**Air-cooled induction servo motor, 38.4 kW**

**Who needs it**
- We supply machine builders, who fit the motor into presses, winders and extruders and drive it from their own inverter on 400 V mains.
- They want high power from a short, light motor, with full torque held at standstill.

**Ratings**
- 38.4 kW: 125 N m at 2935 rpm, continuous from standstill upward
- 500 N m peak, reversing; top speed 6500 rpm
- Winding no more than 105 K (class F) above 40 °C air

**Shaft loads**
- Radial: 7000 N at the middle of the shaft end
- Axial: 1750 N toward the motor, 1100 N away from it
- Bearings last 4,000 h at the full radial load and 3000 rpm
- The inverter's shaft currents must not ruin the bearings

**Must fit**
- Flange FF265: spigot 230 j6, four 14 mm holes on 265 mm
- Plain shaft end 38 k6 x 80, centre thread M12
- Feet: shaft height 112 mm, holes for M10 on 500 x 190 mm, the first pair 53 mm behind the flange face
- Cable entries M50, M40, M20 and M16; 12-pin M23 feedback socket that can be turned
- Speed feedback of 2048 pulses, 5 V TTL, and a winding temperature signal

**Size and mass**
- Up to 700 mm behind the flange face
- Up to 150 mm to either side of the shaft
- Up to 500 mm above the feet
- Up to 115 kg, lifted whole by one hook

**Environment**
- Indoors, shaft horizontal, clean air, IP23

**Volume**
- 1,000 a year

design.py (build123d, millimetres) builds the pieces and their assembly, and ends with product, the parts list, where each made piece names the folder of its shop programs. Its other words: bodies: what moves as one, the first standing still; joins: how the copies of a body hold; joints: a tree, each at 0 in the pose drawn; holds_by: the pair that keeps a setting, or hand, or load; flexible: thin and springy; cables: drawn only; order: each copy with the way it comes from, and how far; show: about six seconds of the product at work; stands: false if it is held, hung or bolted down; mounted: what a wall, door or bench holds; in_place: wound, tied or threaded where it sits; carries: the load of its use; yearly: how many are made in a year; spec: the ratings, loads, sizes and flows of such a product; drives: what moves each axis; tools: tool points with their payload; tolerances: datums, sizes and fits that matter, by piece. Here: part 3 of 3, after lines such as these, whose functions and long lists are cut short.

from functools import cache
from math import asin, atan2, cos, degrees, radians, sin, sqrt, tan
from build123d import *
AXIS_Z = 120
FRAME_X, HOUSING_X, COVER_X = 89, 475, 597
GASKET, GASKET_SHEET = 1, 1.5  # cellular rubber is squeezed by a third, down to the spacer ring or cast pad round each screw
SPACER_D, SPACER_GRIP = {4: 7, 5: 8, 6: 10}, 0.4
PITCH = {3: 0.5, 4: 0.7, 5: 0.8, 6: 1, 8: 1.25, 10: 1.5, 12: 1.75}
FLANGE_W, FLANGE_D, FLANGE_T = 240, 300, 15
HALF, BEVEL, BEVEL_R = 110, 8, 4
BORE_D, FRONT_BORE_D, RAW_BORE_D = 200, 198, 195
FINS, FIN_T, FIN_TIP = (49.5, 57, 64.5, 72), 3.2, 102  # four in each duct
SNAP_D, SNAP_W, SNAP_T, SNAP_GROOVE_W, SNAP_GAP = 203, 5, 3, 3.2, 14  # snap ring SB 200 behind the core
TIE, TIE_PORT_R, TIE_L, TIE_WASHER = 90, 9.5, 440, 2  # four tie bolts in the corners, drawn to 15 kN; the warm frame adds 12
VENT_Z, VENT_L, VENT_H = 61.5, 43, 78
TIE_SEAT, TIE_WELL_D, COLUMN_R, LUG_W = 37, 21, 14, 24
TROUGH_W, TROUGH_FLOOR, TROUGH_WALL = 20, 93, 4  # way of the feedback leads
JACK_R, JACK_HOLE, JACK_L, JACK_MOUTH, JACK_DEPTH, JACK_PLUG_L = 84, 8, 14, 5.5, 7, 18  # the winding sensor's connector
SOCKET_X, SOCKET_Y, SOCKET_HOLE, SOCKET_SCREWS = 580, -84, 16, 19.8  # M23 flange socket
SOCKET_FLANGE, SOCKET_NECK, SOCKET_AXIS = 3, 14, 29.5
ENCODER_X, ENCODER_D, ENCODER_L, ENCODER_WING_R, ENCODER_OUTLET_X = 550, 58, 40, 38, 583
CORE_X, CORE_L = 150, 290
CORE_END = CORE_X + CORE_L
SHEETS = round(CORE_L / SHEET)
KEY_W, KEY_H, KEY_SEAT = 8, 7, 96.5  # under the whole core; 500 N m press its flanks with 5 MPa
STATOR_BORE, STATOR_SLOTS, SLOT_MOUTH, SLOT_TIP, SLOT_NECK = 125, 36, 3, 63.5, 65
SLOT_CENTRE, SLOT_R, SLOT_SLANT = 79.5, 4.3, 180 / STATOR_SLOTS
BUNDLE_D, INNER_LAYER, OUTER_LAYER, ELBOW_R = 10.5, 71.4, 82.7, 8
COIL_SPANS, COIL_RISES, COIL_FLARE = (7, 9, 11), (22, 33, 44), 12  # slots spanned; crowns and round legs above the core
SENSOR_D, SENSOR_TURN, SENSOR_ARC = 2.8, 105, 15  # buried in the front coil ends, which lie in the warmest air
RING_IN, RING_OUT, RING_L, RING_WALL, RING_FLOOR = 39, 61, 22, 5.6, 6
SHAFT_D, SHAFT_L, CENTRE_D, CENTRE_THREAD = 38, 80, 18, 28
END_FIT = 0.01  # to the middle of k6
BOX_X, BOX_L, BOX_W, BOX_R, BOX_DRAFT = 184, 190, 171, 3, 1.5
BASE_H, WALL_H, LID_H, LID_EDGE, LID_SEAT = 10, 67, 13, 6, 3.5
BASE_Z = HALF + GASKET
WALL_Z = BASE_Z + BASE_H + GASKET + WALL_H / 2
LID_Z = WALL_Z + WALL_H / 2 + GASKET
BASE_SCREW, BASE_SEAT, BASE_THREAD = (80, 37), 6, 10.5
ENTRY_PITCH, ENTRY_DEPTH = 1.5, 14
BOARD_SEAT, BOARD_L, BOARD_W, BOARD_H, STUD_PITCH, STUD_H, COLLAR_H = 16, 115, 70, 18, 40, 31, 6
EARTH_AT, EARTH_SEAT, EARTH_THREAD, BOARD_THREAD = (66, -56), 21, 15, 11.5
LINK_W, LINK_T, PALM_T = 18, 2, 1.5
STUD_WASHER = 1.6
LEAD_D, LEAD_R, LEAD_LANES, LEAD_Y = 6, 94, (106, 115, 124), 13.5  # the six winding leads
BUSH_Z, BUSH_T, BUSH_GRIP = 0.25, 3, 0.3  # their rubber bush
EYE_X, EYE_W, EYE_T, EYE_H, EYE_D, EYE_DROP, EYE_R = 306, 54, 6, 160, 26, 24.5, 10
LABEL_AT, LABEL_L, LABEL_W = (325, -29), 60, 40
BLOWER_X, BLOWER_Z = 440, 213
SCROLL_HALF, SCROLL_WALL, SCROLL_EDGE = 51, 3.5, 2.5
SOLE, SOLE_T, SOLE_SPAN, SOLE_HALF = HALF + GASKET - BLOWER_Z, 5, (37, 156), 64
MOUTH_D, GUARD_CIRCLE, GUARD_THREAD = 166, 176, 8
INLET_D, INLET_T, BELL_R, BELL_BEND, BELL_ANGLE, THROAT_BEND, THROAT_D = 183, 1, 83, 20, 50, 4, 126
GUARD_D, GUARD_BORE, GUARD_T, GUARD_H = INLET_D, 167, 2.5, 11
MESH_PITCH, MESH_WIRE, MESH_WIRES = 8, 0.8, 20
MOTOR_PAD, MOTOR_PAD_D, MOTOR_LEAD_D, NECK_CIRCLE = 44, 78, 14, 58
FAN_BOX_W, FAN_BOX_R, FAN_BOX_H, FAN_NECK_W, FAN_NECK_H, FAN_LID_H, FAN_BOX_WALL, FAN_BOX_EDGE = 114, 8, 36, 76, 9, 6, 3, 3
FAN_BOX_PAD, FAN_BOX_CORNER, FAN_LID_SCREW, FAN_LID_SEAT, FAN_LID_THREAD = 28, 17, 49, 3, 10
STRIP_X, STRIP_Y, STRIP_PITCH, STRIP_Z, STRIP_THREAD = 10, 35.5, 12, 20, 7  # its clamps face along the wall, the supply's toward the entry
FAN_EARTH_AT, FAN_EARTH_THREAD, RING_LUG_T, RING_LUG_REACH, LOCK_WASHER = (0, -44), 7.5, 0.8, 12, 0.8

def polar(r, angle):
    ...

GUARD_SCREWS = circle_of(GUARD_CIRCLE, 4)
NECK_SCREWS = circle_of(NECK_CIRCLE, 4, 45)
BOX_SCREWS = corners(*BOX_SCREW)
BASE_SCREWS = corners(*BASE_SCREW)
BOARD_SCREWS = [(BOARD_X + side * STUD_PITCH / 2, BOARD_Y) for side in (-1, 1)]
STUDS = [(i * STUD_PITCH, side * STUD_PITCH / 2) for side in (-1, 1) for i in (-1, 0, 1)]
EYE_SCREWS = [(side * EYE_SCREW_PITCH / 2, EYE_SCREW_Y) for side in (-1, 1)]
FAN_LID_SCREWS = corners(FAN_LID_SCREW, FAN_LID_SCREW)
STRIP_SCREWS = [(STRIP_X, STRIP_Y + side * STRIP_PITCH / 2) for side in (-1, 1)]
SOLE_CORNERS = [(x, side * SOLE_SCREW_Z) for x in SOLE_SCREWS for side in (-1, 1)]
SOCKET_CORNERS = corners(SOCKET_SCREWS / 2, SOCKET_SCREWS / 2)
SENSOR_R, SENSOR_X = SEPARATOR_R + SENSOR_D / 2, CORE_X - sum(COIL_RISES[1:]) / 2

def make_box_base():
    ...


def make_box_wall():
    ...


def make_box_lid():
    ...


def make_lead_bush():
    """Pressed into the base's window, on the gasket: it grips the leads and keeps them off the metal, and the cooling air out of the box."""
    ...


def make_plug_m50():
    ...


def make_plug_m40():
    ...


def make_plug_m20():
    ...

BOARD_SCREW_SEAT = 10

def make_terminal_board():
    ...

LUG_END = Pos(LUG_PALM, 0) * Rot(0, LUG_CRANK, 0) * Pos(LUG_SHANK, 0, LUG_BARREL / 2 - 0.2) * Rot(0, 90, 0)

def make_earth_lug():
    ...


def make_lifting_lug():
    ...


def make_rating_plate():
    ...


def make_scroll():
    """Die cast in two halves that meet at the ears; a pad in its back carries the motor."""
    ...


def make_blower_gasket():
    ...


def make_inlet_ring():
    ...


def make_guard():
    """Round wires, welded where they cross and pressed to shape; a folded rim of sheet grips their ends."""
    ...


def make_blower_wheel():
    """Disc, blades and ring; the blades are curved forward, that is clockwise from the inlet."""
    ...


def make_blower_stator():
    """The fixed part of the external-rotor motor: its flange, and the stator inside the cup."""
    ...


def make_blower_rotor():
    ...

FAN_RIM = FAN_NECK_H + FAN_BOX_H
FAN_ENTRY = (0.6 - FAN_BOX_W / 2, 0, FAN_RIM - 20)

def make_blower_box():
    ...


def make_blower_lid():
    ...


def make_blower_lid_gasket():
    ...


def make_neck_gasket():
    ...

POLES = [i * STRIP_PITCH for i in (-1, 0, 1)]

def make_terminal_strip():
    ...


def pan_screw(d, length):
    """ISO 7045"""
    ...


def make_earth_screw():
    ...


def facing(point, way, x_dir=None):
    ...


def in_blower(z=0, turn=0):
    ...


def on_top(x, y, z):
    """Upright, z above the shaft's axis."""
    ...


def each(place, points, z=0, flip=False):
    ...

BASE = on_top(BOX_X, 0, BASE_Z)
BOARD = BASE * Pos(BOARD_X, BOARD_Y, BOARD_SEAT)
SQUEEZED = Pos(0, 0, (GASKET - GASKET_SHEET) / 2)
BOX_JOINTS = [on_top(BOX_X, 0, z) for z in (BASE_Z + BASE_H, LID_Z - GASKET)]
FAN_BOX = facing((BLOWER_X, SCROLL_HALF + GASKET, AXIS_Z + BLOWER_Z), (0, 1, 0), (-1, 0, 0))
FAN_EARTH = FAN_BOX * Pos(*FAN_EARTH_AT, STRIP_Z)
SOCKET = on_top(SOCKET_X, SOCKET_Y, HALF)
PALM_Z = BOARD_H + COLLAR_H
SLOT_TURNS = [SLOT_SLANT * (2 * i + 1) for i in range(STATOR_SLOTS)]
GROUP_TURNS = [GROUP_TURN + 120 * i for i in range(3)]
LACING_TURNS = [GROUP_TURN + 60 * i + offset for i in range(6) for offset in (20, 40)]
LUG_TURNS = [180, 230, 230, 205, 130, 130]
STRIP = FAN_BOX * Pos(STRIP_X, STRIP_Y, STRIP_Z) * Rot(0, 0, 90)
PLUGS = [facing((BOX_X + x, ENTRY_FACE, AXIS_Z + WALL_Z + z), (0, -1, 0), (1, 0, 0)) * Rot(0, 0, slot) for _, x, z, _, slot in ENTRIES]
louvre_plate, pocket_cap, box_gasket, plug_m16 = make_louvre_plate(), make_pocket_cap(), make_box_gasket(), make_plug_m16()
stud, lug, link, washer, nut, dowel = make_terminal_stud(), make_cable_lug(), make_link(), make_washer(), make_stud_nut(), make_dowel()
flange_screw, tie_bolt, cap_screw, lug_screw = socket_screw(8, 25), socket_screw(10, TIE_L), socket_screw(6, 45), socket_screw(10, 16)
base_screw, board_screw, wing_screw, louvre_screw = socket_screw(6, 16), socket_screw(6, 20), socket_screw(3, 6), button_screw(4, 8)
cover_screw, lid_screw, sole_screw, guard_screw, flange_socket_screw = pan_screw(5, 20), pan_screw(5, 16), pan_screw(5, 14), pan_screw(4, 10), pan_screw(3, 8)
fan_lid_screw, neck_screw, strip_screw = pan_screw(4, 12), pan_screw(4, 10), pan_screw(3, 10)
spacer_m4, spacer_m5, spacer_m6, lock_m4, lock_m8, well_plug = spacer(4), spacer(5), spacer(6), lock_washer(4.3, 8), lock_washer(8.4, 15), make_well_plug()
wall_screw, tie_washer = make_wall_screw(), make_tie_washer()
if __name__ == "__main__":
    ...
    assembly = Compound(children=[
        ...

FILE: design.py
        *[place * spacer_m6 for place in each(on_top(BOX_X, 0, HALF), BASE_SCREWS)],  # Base spacer
        BASE * make_box_base(),  # Box base-1
        BASE * Pos(0, 0, BUSH_Z) * make_lead_bush(),  # Lead bush-1
        *[place * base_screw for place in each(BASE, BASE_SCREWS, BASE_SEAT)],  # Base screw
        BOARD * make_terminal_board(),  # Terminal board-1
        *[place * stud for place in each(BOARD, STUDS, BOARD_H)],  # Terminal stud
        *[place * board_screw for place in each(BASE, BOARD_SCREWS, BOARD_SEAT + BOARD_SCREW_SEAT)],  # Board screw
        *[place * Rot(0, 0, turn) * lug for place, turn in zip(each(BOARD, STUDS, PALM_Z), LUG_TURNS)],  # Cable lug
        *[BOARD * Pos(x, 0, PALM_Z + PALM_T) * link for x, _ in STUDS[:3]],  # Delta link
        *[place * washer for place in each(BOARD, STUDS, PALM_Z + PALM_T + LINK_T)],  # Terminal washer
        *[place * lock_m8 for place in each(BOARD, STUDS, PALM_Z + PALM_T + LINK_T + STUD_WASHER)],  # Terminal lock washer
        *[place * nut for place in each(BOARD, STUDS, PALM_Z + PALM_T + LINK_T + STUD_WASHER + LOCK_WASHER)],  # Terminal nut
        *[BASE * Pos(*EARTH_AT, EARTH_SEAT + i * STUD_WASHER) * washer for i in range(2)],  # Earth washer
        BASE * Pos(*EARTH_AT, EARTH_SEAT + 2 * STUD_WASHER) * lock_m8,  # Earth lock washer-1
        BASE * Pos(*EARTH_AT, EARTH_SEAT + 2 * STUD_WASHER + LOCK_WASHER) * make_earth_screw(),  # Earth screw-1
        *[joint * SQUEEZED * box_gasket for joint in BOX_JOINTS],  # Box gasket
        *[place * spacer_m5 for place in each(BOX_JOINTS[0], BOX_SCREWS)],  # Box spacer
        on_top(BOX_X, 0, WALL_Z) * make_box_wall(),  # Box wall-1
        *[place * wall_screw for place in each(BASE, BOX_SCREWS, 0, True)],  # Wall screw
        on_top(BOX_X, 0, LID_Z) * make_box_lid(),  # Box lid-1
        *[place * lid_screw for place in each(on_top(BOX_X, 0, LID_Z), BOX_SCREWS, LID_SEAT)],  # Lid screw
        PLUGS[0] * make_plug_m50(),  # Plug M50-1
        PLUGS[1] * make_plug_m40(),  # Plug M40-1
        PLUGS[2] * make_plug_m20(),  # Plug M20-1
        PLUGS[3] * plug_m16,  # Plug M16-1
        on_top(EYE_X, 0, HALF) * make_lifting_lug(),  # Lifting lug-1
        *[place * lug_screw for place in each(on_top(EYE_X, 0, HALF), EYE_SCREWS, EYE_T)],  # Lug screw
        on_top(*LABEL_AT, HALF) * make_rating_plate(),  # Rating plate-1
        on_top(BLOWER_X, 0, HALF) * SQUEEZED * make_blower_gasket(),  # Blower gasket-1
        *[place * spacer_m5 for place in each(on_top(BLOWER_X, 0, HALF), SOLE_CORNERS)],  # Sole spacer
        in_blower() * make_scroll(),  # Blower scroll-1
        *[place * sole_screw for place in each(on_top(BLOWER_X, 0, HALF), SOLE_CORNERS, GASKET + SOLE_T)],  # Sole screw
        in_blower() * make_blower_stator(),  # Blower stator-1
        in_blower() * make_blower_rotor(),  # Blower rotor-1
        in_blower() * make_blower_wheel(),  # Blower wheel-1
        in_blower(SCROLL_HALF) * make_inlet_ring(),  # Inlet ring-1
        in_blower(SCROLL_HALF + INLET_T) * make_guard(),  # Guard-1
        *[place * guard_screw for place in each(in_blower(), GUARD_SCREWS, SCROLL_HALF + INLET_T + GUARD_T)],  # Guard screw
        FAN_BOX * Pos(0, 0, -GASKET) * SQUEEZED * make_neck_gasket(),  # Neck gasket-1
        *[place * spacer_m4 for place in each(FAN_BOX, NECK_SCREWS, -GASKET)],  # Neck spacer
        FAN_BOX * make_blower_box(),  # Blower box-1
        *[place * neck_screw for place in each(FAN_BOX, NECK_SCREWS, FAN_BOX_WALL)],  # Neck screw
        STRIP * make_terminal_strip(),  # Terminal strip-1
        *[place * strip_screw for place in each(FAN_BOX, STRIP_SCREWS, STRIP_Z + 4)],  # Strip screw
        FAN_EARTH * make_earth_lug(),  # Earth lug-1
        FAN_EARTH * Pos(0, 0, RING_LUG_T) * lock_m4,  # Blower lock washer-1
        FAN_EARTH * Pos(0, 0, RING_LUG_T + LOCK_WASHER) * pan_screw(4, 8),  # Blower earth screw-1
        FAN_BOX * Pos(0, 0, FAN_RIM) * SQUEEZED * make_blower_lid_gasket(),  # Blower lid gasket-1
        FAN_BOX * Pos(0, 0, FAN_RIM + GASKET) * make_blower_lid(),  # Blower lid-1
        *[place * fan_lid_screw for place in each(FAN_BOX, FAN_LID_SCREWS, FAN_RIM + GASKET + FAN_LID_SEAT)],  # Blower lid screw
        FAN_BOX * facing(FAN_ENTRY, (-1, 0, 0)) * plug_m16,  # Plug M16-2
    ])


# ---- Cables
def round_core(x, r, angle):
    y, z = polar(r, angle)
    return (x, y, AXIS_Z + z)


def cable(d, finish, points):
    points = [Vector(p) for p in points]
    ways = [((p - a).normalized() if p is not a else Vector()) + ((b - p).normalized() if p is not b else Vector()) for a, p, b in zip([points[0], *points], points, [*points[1:], points[-1]])]
    return {"d": d, "finish": finish, "through": [["frame", [round(v, 1) for v in p], [round(v, 2) for v in way.normalized()]] for p, way in zip(points, ways)]}


CROWN = COIL_RISES[2] + BUNDLE_D / 2


# From the bush to each lug: the leads keep close to the board and below the entries
BOX_WAYS = [[(108, -11.5, 125)],
            [(116, -17, 123), (122, -29, 130), (136, -40, 130), (155, -44, 129.5)],
            [(125.5, -15.5, 122), (133, -22, 129), (147, -27.5, 128), (166, -30, 121), (185, -36, 121.5), (201, -39, 128)],
            [(108, 13.5, 126)],
            [(115, 19, 122), (115.5, 32, 127), (120, 50, 128), (134, 65, 129), (155, 70, 129.5)],
            [(124, 18, 122), (125, 31, 128), (130, 47, 128), (144, 56, 125), (166, 58, 121), (185, 64, 121.5), (201, 67, 128)]]

def winding_lead(stud, layer, start, x, finish):
    """From the crown of a coil group at the angle start, round the coil ends, up through the window and the bush, to a lug."""
    column, side = stud % 3, 1 if stud > 2 else -1
    lane, turn_up = LEAD_LANES[column], 90 - 17 * side
    if layer == INNER_LAYER:
        free = CORE_X - CROWN - 4.5
        way = [(CORE_X - CROWN, layer, 0), (free, layer + 6, 15), (free, layer + 16, 32), (free + 2.5, LEAD_R, 50), (lane, LEAD_R, 72 + 12 * column)]
    else:
        way = [(x, layer + BUNDLE_D / 2, 0), ((x + 2 * lane) / 3, LEAD_R - 3, 14)]
    points = [round_core(at, r, start + side * turn) for at, r, turn in way]
    points += [round_core(lane, LEAD_R, turn_up - side * back) for back in range(120, -1, -20) if (turn_up - start) * side - back > way[-1][2] + 9]
    rise = [(lane, 17.3, 97), (lane, LEAD_Y, BASE_Z + BUSH_Z + BUSH_T / 2)]
    points += [(at, side * y, AXIS_Z + z) for at, y, z in rise] + [(at, y, AXIS_Z + z) for at, y, z in BOX_WAYS[stud]]
    end = BOARD * Pos(*STUDS[stud], PALM_Z) * Rot(0, 0, LUG_TURNS[stud]) * LUG_END
    return cable(LEAD_D, finish, [*points, (end * Pos(0, 0, 8)).position, end.position])


def phase_jumper(turn):
    """Joins the two groups of a phase in series, behind the rear coil ends."""
    x = CORE_END + CROWN
    return cable(5, "white plastic", [round_core(x + lift, INNER_LAYER + (OUTER_LAYER - INNER_LAYER) * i / 5, turn + 40 + 20 * i) for i, lift in enumerate((0, 4.5, 4.5, 4.5, 4.5, 0))])


def blower_wire(start, finish, *way):
    """Out of the motor's hollow pilot at the angle start, and on through points of the blower box."""
    x, y = polar(2.4, start)
    return cable(1.8, finish, [(FAN_BOX * Pos(*p)).position for p in [(x, y, MOTOR_PAD + 4 - SCROLL_HALF - GASKET), (x, y, 20), *way]])


def to_strip(pole):
    """To the clamp on the side away from the entry."""
    y, reach = STRIP_Y + pole, pole / 3
    return (7 + reach / 2, 5 + reach / 2, 36 + reach), (24 + reach, 12 + pole / 2, 40 + reach), (33 + reach / 2, y - 9, 35 + reach), (STRIP_X + 19, y, STRIP_Z + 8), (STRIP_X + 10, y, STRIP_Z + 6)


TO_EARTH = (5, -9, 31), (18, -22, 33), (27, -35, 27), *[(RING_LUG_REACH + x, FAN_EARTH_AT[1], STRIP_Z + 1.5) for x in (9, 0)]


def into_socket(x):
    """Out of the trough, past the tie bolt's key, and up the socket's neck to its contacts."""
    return [round_core(x, 104, 135), (x, SOCKET_Y + 4, AXIS_Z + 89), (x, SOCKET_Y + 3, AXIS_Z + HALF), (x, SOCKET_Y + 2, AXIS_Z + HALF + SOCKET_NECK + 3)]


SENSOR_DUCT = (-84, sum(FINS[-2:]) / 2)


def sensor_core(side, finish):
    """Out of the front coil ends between two coils, and rearward in a sleeve through a duct of the frame, to its plug."""
    end, plug = SENSOR_TURN + SENSOR_ARC, HOUSING_X + TROUGH_FLOOR - JACK_L - JACK_PLUG_L
    way = [round_core(SENSOR_X, SENSOR_R, end), round_core(SENSOR_X, SENSOR_R, end + 10), round_core(SENSOR_X + 3, SENSOR_R + 2.5, 137), round_core(SENSOR_X + 9, 88.5, 140), round_core(128, 89.5, 140), round_core(134, 96, 140),
           *[(x, SENSOR_DUCT[0], AXIS_Z + SENSOR_DUCT[1]) for x in (143, 160, 460, 480)], round_core(505, JACK_R + 10, 138), round_core(plug - 10, JACK_R, 135), round_core(plug, JACK_R, 135)]
    return cable(1.2, finish, [Vector(p) + Vector((0.6, 0, 0) if i < 2 else (0.45, 0.3, 0.3) if i < 3 else (0, 0.45, 0.45)) * side for i, p in enumerate(way)])


def sensor_pigtail(side, finish):
    """From the sensor's socket along the trough."""
    start = HOUSING_X + TROUGH_FLOOR + 1.5
    way = [round_core(start, JACK_R, 135), round_core(start + 6, JACK_R + 3.5, 135), round_core(start + 8, JACK_R + 11, 135), *into_socket(start + 8)]
    return cable(1.2, finish, [Vector(p) + Vector(0, 0.45, 0.45) * side for p in way])


# ---- The product
def copies(name, count, first=1):
    return [f"{name}-{i}" for i in range(first, first + count)]


def put(what, way, travel):
    return {"put": [what] if isinstance(what, str) else what, "from": way, "travel": travel}


def made(folder, material, finish, **more):
    return {"folder": folder, "material": material, "finish": finish, **more}


def thread(male, d, pitch, start, end):
    return {"male": male, "d": d, "pitch": pitch, "from": list(start), "to": list(end)}


def bright(standard):
    return {"bought": standard, "finish": "zinc steel"}


def long_screw(kind, d, length, grams):
    return {**bright(f"{kind} M{d} x {length}"), "material": "bolt steel 23MnB4", "grams": grams, "threads": [thread(True, d, PITCH[d], (0, 0, -length), (0, 0, 2 * d + 12 - length))]}


def spacer_ring(size):
    return {"bought": f"spacer ring {size + 0.3} x {SPACER_D[size]} x {GASKET}", "material": "brass C360", "finish": "nickel", "grams": {4: 0.2, 5: 0.25, 6: 0.4}[size]}


def serrated(size):
    return {**bright(f"serrated lock washer DIN 6798 A for M{size}"), "material": "spring steel", "grams": {4: 0.2, 8: 0.7}[size]}


def plug(size, grams):
    return {"bought": f"blanking plug M{size}x1.5 with moulded sealing lip", "material": "PA6-GF30", "finish": "#d6d6d4 plastic", "grams": grams, "threads": [thread(True, size, ENTRY_PITCH, (0, 0, 0), (0, 0, -9))]}


FRONT, REAR, NEAR, FAR, ABOVE, BELOW = [-1, 0, 0], [1, 0, 0], [0, -1, 0], [0, 1, 0], [0, 0, 1], [0, 0, -1]
PAINT, CAST, SEALING = "#d8d8d6 paint", "aluminium A356", ("foam", "black rubber")  # the foam is closed-cell EPDM
STATOR_SHEETS, ROTOR_SHEETS = copies("Stator lamination", SHEETS), copies("Rotor lamination", SHEETS)
LINERS, WEDGES = copies("Slot liner", STATOR_SLOTS), copies("Slot wedge", STATOR_SLOTS)
COIL_GROUPS = {f"{layer} coil group-{i + 1}": turn + shift for layer, shift in (("Inner", 0), ("Outer", 180)) for i, turn in enumerate(GROUP_TURNS)}
MAGNET_WIRE = {"bought": "enamelled copper magnet wire 1.0 mm grade 2, class 200, wound in place", "material": "copper", "finish": "copper", "grams": 1440}
FRONT_BEARING_UNIT = {"bought": "deep-groove ball bearing 6409-2Z/C3, 45 x 120 x 29", "material": "bearing steel 100Cr6", "finish": "steel"}
REAR_BEARING_UNIT = {"bought": "deep-groove ball bearing 6208-2Z/C3, 40 x 80 x 18", "material": "bearing steel 100Cr6", "finish": "steel"}
ENCODER_UNIT = {"bought": "hollow-shaft incremental encoder 58 mm, 2048 pulses TTL, 5 V 0.15 A, insulated hub, radial plug"}
SOCKET_UNIT = {"bought": "angled swivelling flange socket connector M23, 12 pins, 160 V 7 A, with flange seal", "material": "zinc", "finish": "nickel"}
JACK_UNIT = {"bought": "snap-in panel connector for an 8 hole with its keyed latching cable plug, 2 poles, 60 V 2 A, sealed", "material": "PA6-GF30", "finish": "black plastic"}
FILM = ("PPSU", "#f2efe4 plastic")
BOARD_UNIT = {"bought": "terminal board DIN 46294 with six M8 studs, 690 V 125 A"}
BLOWER_UNIT = {"bought": "single-inlet radial blower, size 160, with external-rotor motor, three-phase 400 V 230 W 0.37 A, ball bearings and thermal cut-out"}


def group_at(angle, reach):
    """The coil group that has a leg in the slot at this angle, or with a reach the outer group whose crown passes it."""
    off = {name: abs((angle - turn + 180) % 360 - 180) for name, turn in COIL_GROUPS.items()}
    return next(name for name in off if (name.startswith("Outer") and off[name] < reach if reach else off[name] in [span * SLOT_SLANT for span in COIL_SPANS]))


product = {
    "name": "Through-ventilated induction servo motor, 220 mm frame, 38.4 kW",
    "yearly": 1000,
    "pieces": {
        "Frame": made("frame", "aluminium 6063-T6", PAINT),
        "Front shield": made("front_shield", CAST, PAINT),
        "Flange": made("flange", "structural steel S355", "steel"),
        "Rear housing": made("rear_housing", CAST, PAINT),
        "Cover gasket": made("cover_gasket", *SEALING),
        "Rear cover": made("rear_cover", CAST, PAINT),
        "Louvre plate": made("louvre_plate", "steel DC01", PAINT),
        "Pocket cap": made("pocket_cap", "rubber EPDM", "#dcdcda plastic"),
        "Stator lamination": made("stator_lamination", "electrical steel M400-50A", "steel"),
        "Slot liner": made("slot_liner", *FILM, flexible=True),
        "Slot wedge": made("slot_wedge", *FILM, flexible=True),
        "Phase separator": made("phase_separator", *FILM, flexible=True),
        "Shaft": made("shaft", "steel C45", "steel"),
        "Rotor lamination": made("rotor_lamination", "electrical steel M400-50A", "steel"),
        "Cage": made("cage", "aluminium A380", "aluminium"),
        "Bearing insert": made("bearing_insert", "steel C45", "steel"),
        "Insulating sleeve": made("insulating_sleeve", "phenolic laminate", "#7a4a21 plastic"),
        "Insulating washer": made("insulating_washer", "phenolic laminate", "#7a4a21 plastic"),
        "Bearing cap": made("bearing_cap", "mild steel S235", "zinc steel"),
        "Base gasket": made("base_gasket", *SEALING),
        "Box base": made("box_base", CAST, PAINT),
        "Lead bush": made("lead_bush", "silicone", "black rubber"),
        "Box gasket": made("box_gasket", *SEALING),
        "Box wall": made("box_wall", CAST, PAINT),
        "Box lid": made("box_lid", CAST, PAINT),
        "Delta link": made("delta_link", "copper", "copper"),
        "Lifting lug": made("lifting_lug", "structural steel S355", PAINT),  # the cold-forming grade S355MC
        "Blower gasket": made("blower_gasket", *SEALING),
        "Neck gasket": made("neck_gasket", *SEALING),
        "Blower box": made("blower_box", CAST, PAINT),
        "Blower lid gasket": made("blower_lid_gasket", *SEALING),
        "Blower lid": made("blower_lid", CAST, PAINT),
        "Inner coil group": MAGNET_WIRE,
        "Outer coil group": MAGNET_WIRE,
        "Stator key": {"bought": f"bright key steel DIN 6880 {KEY_W} x {KEY_H}, {CORE_L} long", "material": "steel C45", "finish": "steel", "grams": 127},
        "Stator snap ring": {"bought": f"snap ring for bores SB {BORE_D}, {SNAP_W} x {SNAP_T}", "material": "spring steel", "finish": "blackened steel", "grams": 72, "flexible": True},
        "Well plug": {"bought": f"ribbed closing plug for a {TIE_WELL_D} hole", "material": "PA6", "finish": "black plastic", "grams": 0.8},
        "Lacing": {"bought": "polyester lacing cord 1.2 mm", "material": "PET", "finish": "white plastic", "grams": 0.2},
        "Temperature sensor": {"bought": "KTY83-110 winding temperature sensor in a sleeve, 1 mA", "material": "silicone", "finish": "blue plastic", "grams": 0.3},
        "Shaft seal": {"bought": "radial shaft seal DIN 3760 A 45 x 62 x 7", "material": "rubber FKM", "finish": "black rubber", "grams": 18},
        "Wave spring": {"bought": "bearing preload wave spring washer for a 120 bore, 108 inside, 1 thick, free height 6", "material": "spring steel", "finish": "blackened steel", "grams": 17, "flexible": True},
        "Front bearing outer": {**FRONT_BEARING_UNIT, "grams": 1080},
        "Front bearing inner": {**FRONT_BEARING_UNIT, "grams": 470},
        "Rear bearing outer": {**REAR_BEARING_UNIT, "grams": 260},
        "Rear bearing inner": {**REAR_BEARING_UNIT, "grams": 110},
        "Circlip": {"bought": "circlip DIN 471 40 x 1.75", "material": "spring steel", "finish": "blackened steel", "grams": 6, "flexible": True},
        "Encoder": {**ENCODER_UNIT, "material": "aluminium 6061-T6", "finish": "#2f3338 paint", "grams": 200},
        "Encoder hub": {**ENCODER_UNIT, "material": "stainless steel 304", "finish": "steel", "grams": 60},
        "Sensor socket": {**JACK_UNIT, "grams": 2},
        "Sensor plug": {**JACK_UNIT, "grams": 2},
        "Socket flange": {**SOCKET_UNIT, "grams": 25},
        "Socket elbow": {**SOCKET_UNIT, "grams": 85},
        "Terminal board": {**BOARD_UNIT, "material": "bakelite", "finish": "#7d2b22 plastic", "grams": 190},
        "Terminal stud": {**BOARD_UNIT, "material": "brass C360", "finish": "brass", "grams": 25, "threads": [thread(True, 8, PITCH[8], (0, 0, COLLAR_H), (0, 0, STUD_H))]},
        "Cable lug": {"bought": "crimp ring terminal lug M8, 10 mm2, angled 45 degrees", "material": "copper", "finish": "tin", "grams": 5},
        "Earth lug": {"bought": "crimp ring terminal lug DIN 46234 4-1, 0.5 mm2", "material": "copper", "finish": "tin", "grams": 0.6},
        "Terminal lock washer": serrated(8),
        "Earth lock washer": serrated(8),
        "Blower lock washer": serrated(4),
        "Cover spacer": spacer_ring(5),
        "Base spacer": spacer_ring(6),
        "Box spacer": spacer_ring(5),
        "Sole spacer": spacer_ring(5),
        "Neck spacer": spacer_ring(4),
        "Plug M50": plug(50, 20),
        "Plug M40": plug(40, 14),
        "Plug M20": plug(20, 4),
        "Plug M16": plug(16, 3),
        "Rating plate": {"bought": "self-adhesive aluminium foil rating plate 60 x 40", "material": "aluminium 1050-H14", "finish": "aluminium", "grams": 2},
        "Blower scroll": {**BLOWER_UNIT, "material": "aluminium A380", "finish": PAINT, "grams": 1420,
                          "threads": [*[thread(False, 4, PITCH[4], (x, y, SCROLL_HALF), (x, y, SCROLL_HALF - GUARD_THREAD)) for x, y in GUARD_SCREWS],
                                      *[thread(False, 4, PITCH[4], (x, y, -SCROLL_HALF), (x, y, -MOTOR_PAD)) for x, y in NECK_SCREWS]]},
        "Inlet ring": {**BLOWER_UNIT, "material": "galvanised steel DX51D", "finish": PAINT, "grams": 115},
        "Blower stator": {**BLOWER_UNIT, "material": "aluminium A380", "finish": "#303236 paint", "grams": 1300},
        "Blower rotor": {**BLOWER_UNIT, "material": "aluminium A380", "finish": "aluminium", "grams": 900},
        "Blower wheel": {**BLOWER_UNIT, "material": "galvanised steel DX51D", "finish": "zinc steel", "grams": 440},
        "Guard": {"bought": f"welded wire mesh finger guard for a size 160 blower, {MESH_WIRE} wire at {MESH_PITCH}, in a folded rim, four holes on {GUARD_CIRCLE}", "material": "galvanised steel DX51D", "finish": PAINT, "grams": 75},
        "Terminal strip": {"bought": "terminal strip, 3 poles, 450 V 16 A", "material": "PA6", "finish": "white plastic", "grams": 14},
        "Dowel": {"bought": "ISO2338 5x16"},
        "Tie bolt": long_screw("long socket-head tie screw, class 8.8,", 10, TIE_L, 280),  # with a locking patch to DIN 267-28
        "Tie washer": bright("ISO7089 M10"),  # hardness class 300 HV
        "Flange screw": bright("ISO4762 M8x25"),
        "Cover screw": bright("ISO7045 M5x20"),
        "Louvre screw": bright("ISO7380 M4x8"),
        "Cap screw": {"bought": "ISO4762 M6x45"},
        "Hub screw": {"bought": "ISO4762 M5x16"},  # with a locking patch to DIN 267-28
        "Wing screw": {"bought": "ISO4762 M3x6"},
        "Socket screw": bright("ISO7045 M3x8"),
        "Base screw": {"bought": "ISO4762 M6x16"},
        "Board screw": {"bought": "ISO4762 M6x20"},
        "Terminal washer": {"bought": "ISO7089 M8", "finish": "brass"},
        "Terminal nut": {"bought": "ISO4032 M8", "finish": "brass"},
        "Earth washer": {"bought": "ISO7089 M8"},
        "Earth screw": {"bought": "ISO4017 M8x16", "finish": "brass"},
        "Lid screw": bright("ISO7045 M5x16"),
        "Wall screw": bright("ISO10642 M5x25"),
        "Lug screw": bright("ISO4762 M10x16"),
        "Sole screw": bright("ISO7045 M5x14"),
        "Guard screw": bright("ISO7045 M4x10"),
        "Neck screw": {"bought": "ISO7045 M4x10"},
        "Blower earth screw": {"bought": "ISO7045 M4x8", "finish": "brass"},
        "Strip screw": {"bought": "ISO7045 M3x10"},
        "Blower lid screw": bright("ISO7045 M4x12"),
    },
    "bodies": {
        "frame": ["Frame-1"],
        "rotor": ["Shaft-1", *ROTOR_SHEETS, "Cage-1", "Front bearing inner-1", "Rear bearing inner-1", "Circlip-1", "Encoder hub-1", "Hub screw-1"],
        "wheel": ["Blower rotor-1", "Blower wheel-1"],
        "elbow": ["Socket elbow-1"],
    },
    "joins": [
        *[[STATOR_SHEETS[end], "Frame-1", "press"] for end in (0, -1)],  # the whole welded pack is shrunk into the heated frame, with retaining compound for 175 C; its end sheets are named
        ["Stator snap ring-1", "Frame-1", "snap"],
        *[[sheet, following, "weld"] for sheet, following in zip(STATOR_SHEETS, STATOR_SHEETS[1:])],  # six TIG seams, laid while the stack is pressed to length
        *[[sheet, "Shaft-1", "press"] for sheet in ROTOR_SHEETS[::10]],  # the whole cast rotor is shrunk on the shaft; every tenth sheet is named
        *[["Cage-1", sheet, "overmould"] for sheet in ROTOR_SHEETS],
        ["Stator key-1", "Frame-1", "glue"],  # the retaining compound fills its keyway in the frame, and the impregnating resin its notch in the core
        # The resin bonds winding and insulation to the whole core; one partner is named for each
        *[[liner, STATOR_SHEETS[SHEETS // 2], "glue"] for liner in LINERS],
        *[[wedge, liner, "glue"] for wedge, liner in zip(WEDGES, LINERS)],
        *[[group_at(turn, 0), liner, "glue"] for liner, turn in zip(LINERS, SLOT_TURNS)],
        *[[f"Phase separator-{i}", "Outer coil group-1", "glue"] for i in (1, 2)],
        *[[cord, group_at(way * turn, 48), "tie"] for cord, (way, turn) in zip(copies("Lacing", 2 * len(LACING_TURNS)), [(way, turn) for way in (-1, 1) for turn in LACING_TURNS])],
        ["Temperature sensor-1", group_at(SENSOR_TURN, 48), "glue"],
        ["Front bearing inner-1", "Shaft-1", "press"], ["Rear bearing inner-1", "Shaft-1", "press"], ["Circlip-1", "Shaft-1", "snap"],
        ["Shaft seal-1", "Front shield-1", "press"], ["Bearing insert-1", "Front shield-1", "press"], ["Insulating sleeve-1", "Rear housing-1", "press"], ["Sensor socket-1", "Rear housing-1", "snap"],
        ["Insulating washer-1", "Bearing cap-1", "glue"], ["Dowel-3", "Bearing cap-1", "press"],
        *[[pin, "Frame-1", "press"] for pin in copies("Dowel", 2)],
        *[[cap, "Rear housing-1", "snap"] for cap in copies("Pocket cap", 2)], *[[cap, "Rear housing-1", "press"] for cap in copies("Well plug", 2)], ["Lead bush-1", "Box base-1", "press"],
        ["Rating plate-1", "Frame-1", "glue"],
    ],
    "joints": [
        {"name": "shaft", "type": "hinge", "on": "frame", "moves": "rotor", "at": [0, 0, AXIS_Z], "axis": FRONT},
        {"name": "blower", "type": "hinge", "on": "frame", "moves": "wheel", "at": [BLOWER_X, 0, AXIS_Z + BLOWER_Z], "axis": FAR},
        # Set by hand against its own friction ring. From pointing forward it swivels 195 degrees outward and 80 inward, where the scroll stops it at 25
        {"name": "socket", "type": "hinge", "on": "frame", "moves": "elbow", "at": list(SOCKET.position), "axis": ABOVE, "range": [-205, 15], "holds_by": ["Socket flange-1", "Socket elbow-1"]},
    ],
    "drives": [
        # An induction motor: all six coil groups drive the cage, and one is named
        {"joint": "shaft", "by": ["Inner coil group-1", "Cage-1"], "rated": 125, "peak": 500, "speed": 6 * 2935, "brake": False},  # 6500 rpm with a weakened field
        {"joint": "blower", "by": ["Blower stator-1", "Blower rotor-1"], "rated": 0.5, "peak": 1, "speed": 6 * 2600, "brake": False},
    ],
    "tools": [{"on": "Shaft-1", "at": [-SHAFT_L / 2, 0, AXIS_Z], "payload_kg": 714}],
    # Rails, and what hangs on them:
    #   Motor: 3 x 360 V, 100 Hz, 86 A (102 A at standstill) from the inverter in its cabinet, by the M50 or M40 entry to studs U1 V1 W1 and the earth screw.
    #     Six leads of 10 mm2 carry the phase current, 50 A; the links join U1-W2, V1-U2 and W1-V2; a jumper joins each phase's two groups.
    #   Blower: 3 x 400 V, 50 Hz, 0.37 A from a motor protection switch, by the blower box's M16 entry to the strip and the earth screw; U, V, W and earth run on to its motor.
    #   Encoder: 5 V, 0.15 A from the inverter on pins 4 and 5 of the socket; A, B and index with their inverses on 3/2, 1/9 and 7/6, in one screened cable.
    #   Winding sensor: 1 mA from the inverter on pins 11 and 12, by two cores to the socket in the trough, and on from the plug that is reached through the air inlet.
    #   There is no brake. Fuses, the stop button, safe torque off and the blower's interlock belong to the inverter's cabinet.
    "cables": [
        winding_lead(0, INNER_LAYER, 195, None, "black plastic"),  # U1
        winding_lead(1, OUTER_LAYER, 138, CORE_X - COIL_RISES[2], "brown plastic"),  # V1
        winding_lead(2, OUTER_LAYER, 215, CORE_X - COIL_RISES[1], "grey plastic"),  # W1
        winding_lead(3, INNER_LAYER, -15, None, "grey plastic"),  # W2
        winding_lead(4, OUTER_LAYER, 15, CORE_X - COIL_RISES[2], "black plastic"),  # U2
        winding_lead(5, INNER_LAYER, -85, None, "brown plastic"),  # V2
        *[phase_jumper(turn) for turn in GROUP_TURNS],
        cable(6, "grey plastic", [round_core(ENCODER_OUTLET_X, ENCODER_D / 2 + 6, 135), round_core(ENCODER_OUTLET_X, 80, 135), *into_socket(ENCODER_OUTLET_X)]),
        *[lead(side, finish) for lead in (sensor_core, sensor_pigtail) for side, finish in ((1, "red plastic"), (-1, "blue plastic"))],
        *[blower_wire(30 + 60 * i, f"{colour} plastic", *to_strip(POLES[i])) for i, colour in enumerate(("black", "brown", "grey"))],
        blower_wire(270, "green plastic", *TO_EARTH),
    ],
    "order": [
        {"group": "stator", "steps": [
            {"put": STATOR_SHEETS[:1]}, *[put(sheet, REAR, 5) for sheet in STATOR_SHEETS[1:]], put("Stator key-1", BELOW, 10), put(LINERS, REAR, 300),
            {"put": copies("Outer coil group", 3), "in_place": "wound"}, {"put": ["Temperature sensor-1"], "in_place": "tied"}, put("Phase separator-1", FRONT, 40), put("Phase separator-2", REAR, 40),
            {"put": copies("Inner coil group", 3), "in_place": "wound"}, put(WEDGES, REAR, 350),
            {"put": copies("Lacing", 2 * len(LACING_TURNS)), "in_place": "tied"}]},
        {"group": "rear end", "steps": [{"put": ["Rear housing-1"]}, put("Insulating sleeve-1", FRONT, 70), put("Sensor socket-1", REAR, 45)]},
        {"group": "cap", "steps": [{"put": ["Bearing cap-1"]}, put("Dowel-3", REAR, 12), put("Insulating washer-1", REAR, 10)]},
        {"group": "rotor", "steps": [
            {"put": ROTOR_SHEETS[:1]}, *[put(sheet, REAR, 5) for sheet in ROTOR_SHEETS[1:]],
            put("Cage-1", REAR, CORE_L + 2 * RING_L),  # shot into the stack from the rear
            put("Shaft-1", FRONT, 450),  # then the rotor is balanced; the weights in the end rings' grooves are left out
            put("@cap", REAR, 70), put(["Rear bearing outer-1", "Rear bearing inner-1"], REAR, 55), put("Circlip-1", REAR, 40),
            put(["Front bearing outer-1", "Front bearing inner-1"], FRONT, 135),
            # The rear bearing is closed in the open, where a gripper holds the cap by its rim
            put("@rear end", REAR, 100), put(copies("Cap screw", 4), REAR, 100)]},
        {"group": "front end", "steps": [{"put": ["Front shield-1"]}, put("Bearing insert-1", REAR, 85), put("Shaft seal-1", REAR, 90), put("Wave spring-1", REAR, 85)]},
        {"group": "box", "steps": [{"put": ["Box base-1"]}, put("Box gasket-1", ABOVE, 25), put(copies("Box spacer", 4), ABOVE, 25), put("Box wall-1", ABOVE, 25), put(copies("Wall screw", 4), BELOW, 30)]},
        {"put": ["Frame-1"]}, put("@stator", REAR, 380), put("Stator snap ring-1", REAR, 60), put("Dowel-1", FRONT, 12), put("Dowel-2", REAR, 12), put("@rotor", REAR, 575),
        {"put": ["Sensor plug-1"], "path": [[-10, 0, 0], [0, 30, 15], [0, 0, 50]]},
        put("@front end", FRONT, 180), put(copies("Tie washer", 4), REAR, 90), put(copies("Tie bolt", 4), REAR, 530), put(copies("Well plug", 2), REAR, 10), put("Flange-1", FRONT, 100), put(copies("Flange screw", 8), FRONT, 40),
        put(["Encoder-1", "Encoder hub-1"], REAR, 55), put("Hub screw-1", REAR, 45), put(copies("Wing screw", 2), REAR, 60),
        # The elbow is swivelled off each of its screws in turn, which then goes straight in
        put(["Socket flange-1", "Socket elbow-1"], ABOVE, 20), *[{"put": [screw], "path": [[0, 0, 8.5], [0, 2 * y, 0]]} for screw, (_, y) in zip(copies("Socket screw", 4), SOCKET_CORNERS)],
        put("Cover gasket-1", REAR, 10), put(copies("Cover spacer", 4), REAR, 10), put("Rear cover-1", REAR, 15), put(copies("Cover screw", 4), REAR, 30),
        put("Base gasket-1", ABOVE, 15), put(copies("Base spacer", 4), ABOVE, 10), put("@box", ABOVE, 15), put(copies("Base screw", 4), ABOVE, 90), put("Lead bush-1", ABOVE, 85),
        put(["Terminal board-1", *copies("Terminal stud", 6)], ABOVE, 70), put(copies("Board screw", 2), ABOVE, 80),
        put(copies("Cable lug", 6), ABOVE, 55), put(copies("Delta link", 3), ABOVE, 45), put(copies("Terminal washer", 6), ABOVE, 45),
        put(copies("Terminal lock washer", 6), ABOVE, 45), put(copies("Terminal nut", 6), ABOVE, 45),
        put("Earth washer-1", ABOVE, 65), put("Earth washer-2", ABOVE, 65), put("Earth lock washer-1", ABOVE, 65), put("Earth screw-1", ABOVE, 80),
        put("Box gasket-2", ABOVE, 10), put("Box lid-1", ABOVE, 10), put(copies("Lid screw", 4), ABOVE, 30),
        put(["Plug M50-1", "Plug M40-1", "Plug M20-1", "Plug M16-1"], NEAR, 15),
        put("Lifting lug-1", ABOVE, 100), put(copies("Lug screw", 2), ABOVE, 20), put("Rating plate-1", ABOVE, 10),
        *[put(f"{piece}-{i}", way, 15) for piece in ("Louvre plate", "Pocket cap") for i, way in ((1, NEAR), (2, FAR))],
        put(copies("Louvre screw", 2), NEAR, 15), put(copies("Louvre screw", 2, 3), FAR, 15),
        put("Blower gasket-1", ABOVE, 50), put(copies("Sole spacer", 4), ABOVE, 10), put(["Blower scroll-1", "Inlet ring-1", "Blower stator-1", "Blower rotor-1", "Blower wheel-1"], ABOVE, 180),
        put(copies("Sole screw", 4), ABOVE, 25), put("Guard-1", NEAR, 15), put(copies("Guard screw", 4), NEAR, 20),
        put("Neck gasket-1", FAR, 15), put(copies("Neck spacer", 4), FAR, 15), put("Blower box-1", FAR, 15), put(copies("Neck screw", 4), FAR, 60), put("Terminal strip-1", FAR, 35), put(copies("Strip screw", 2), FAR, 40),
        put("Earth lug-1", FAR, 35), put("Blower lock washer-1", FAR, 35), put("Blower earth screw-1", FAR, 45),
        put("Blower lid gasket-1", FAR, 10), put("Blower lid-1", FAR, 10), put(copies("Blower lid screw", 4), FAR, 25), put("Plug M16-2", REAR, 15),
    ],
    "show": [
        {"move": {"blower": 360}, "seconds": 1, "steady": True},
        {"move": {"blower": 1080, "shaft": 270}, "seconds": 1.2},
        {"move": {"blower": 1800, "shaft": 90}, "seconds": 1.2},
        {"move": {"blower": 3960, "shaft": 1440}, "seconds": 2.6, "steady": True},
    ],
    "tolerances": {"Shaft": {"features": [{"at": [(SHAFT_D + END_FIT) / 2, 0, -SHAFT_L / 2], "size": "js6"}]}},  # 38 k6
    "carries": [{"on": ["Shaft-1"], "newtons": 7000}],
    "stands": False,
    "mounted": ["Flange-1"],  # bolted to the machine that it drives
    "spec": {
        "size": [708, FLANGE_W, 456],  # 691 long with the socket turned forward
        "grams": 102000, "volts": 400, "watts": 42700, "ip": 23,
        # About 280 m3 an hour at 590 Pa, from the wheel's eye through the ducts of frame and rotor to the windows behind the louvres;
        "flows": [{"of": "air", "bar": 0.006, "in": [BLOWER_X - 55, -30, AXIS_Z + BLOWER_Z], "out": [VENT_Z, 4 - HALF, AXIS_Z], "bore": 10}],
        "mates": [["Flange-1", "PCD 265"], ["Shaft-1", "M12"]],
        "loads": [{"on": "Shaft-1", "newtons": 7000, "way": [0, 0, -1], "at": [-SHAFT_L / 2, 0, AXIS_Z]}, {"on": "Shaft-1", "newtons": 1750, "way": REAR, "at": [-SHAFT_L, 0, AXIS_Z]}, {"joint": "shaft", "newton_metres": 500}],
    },
}
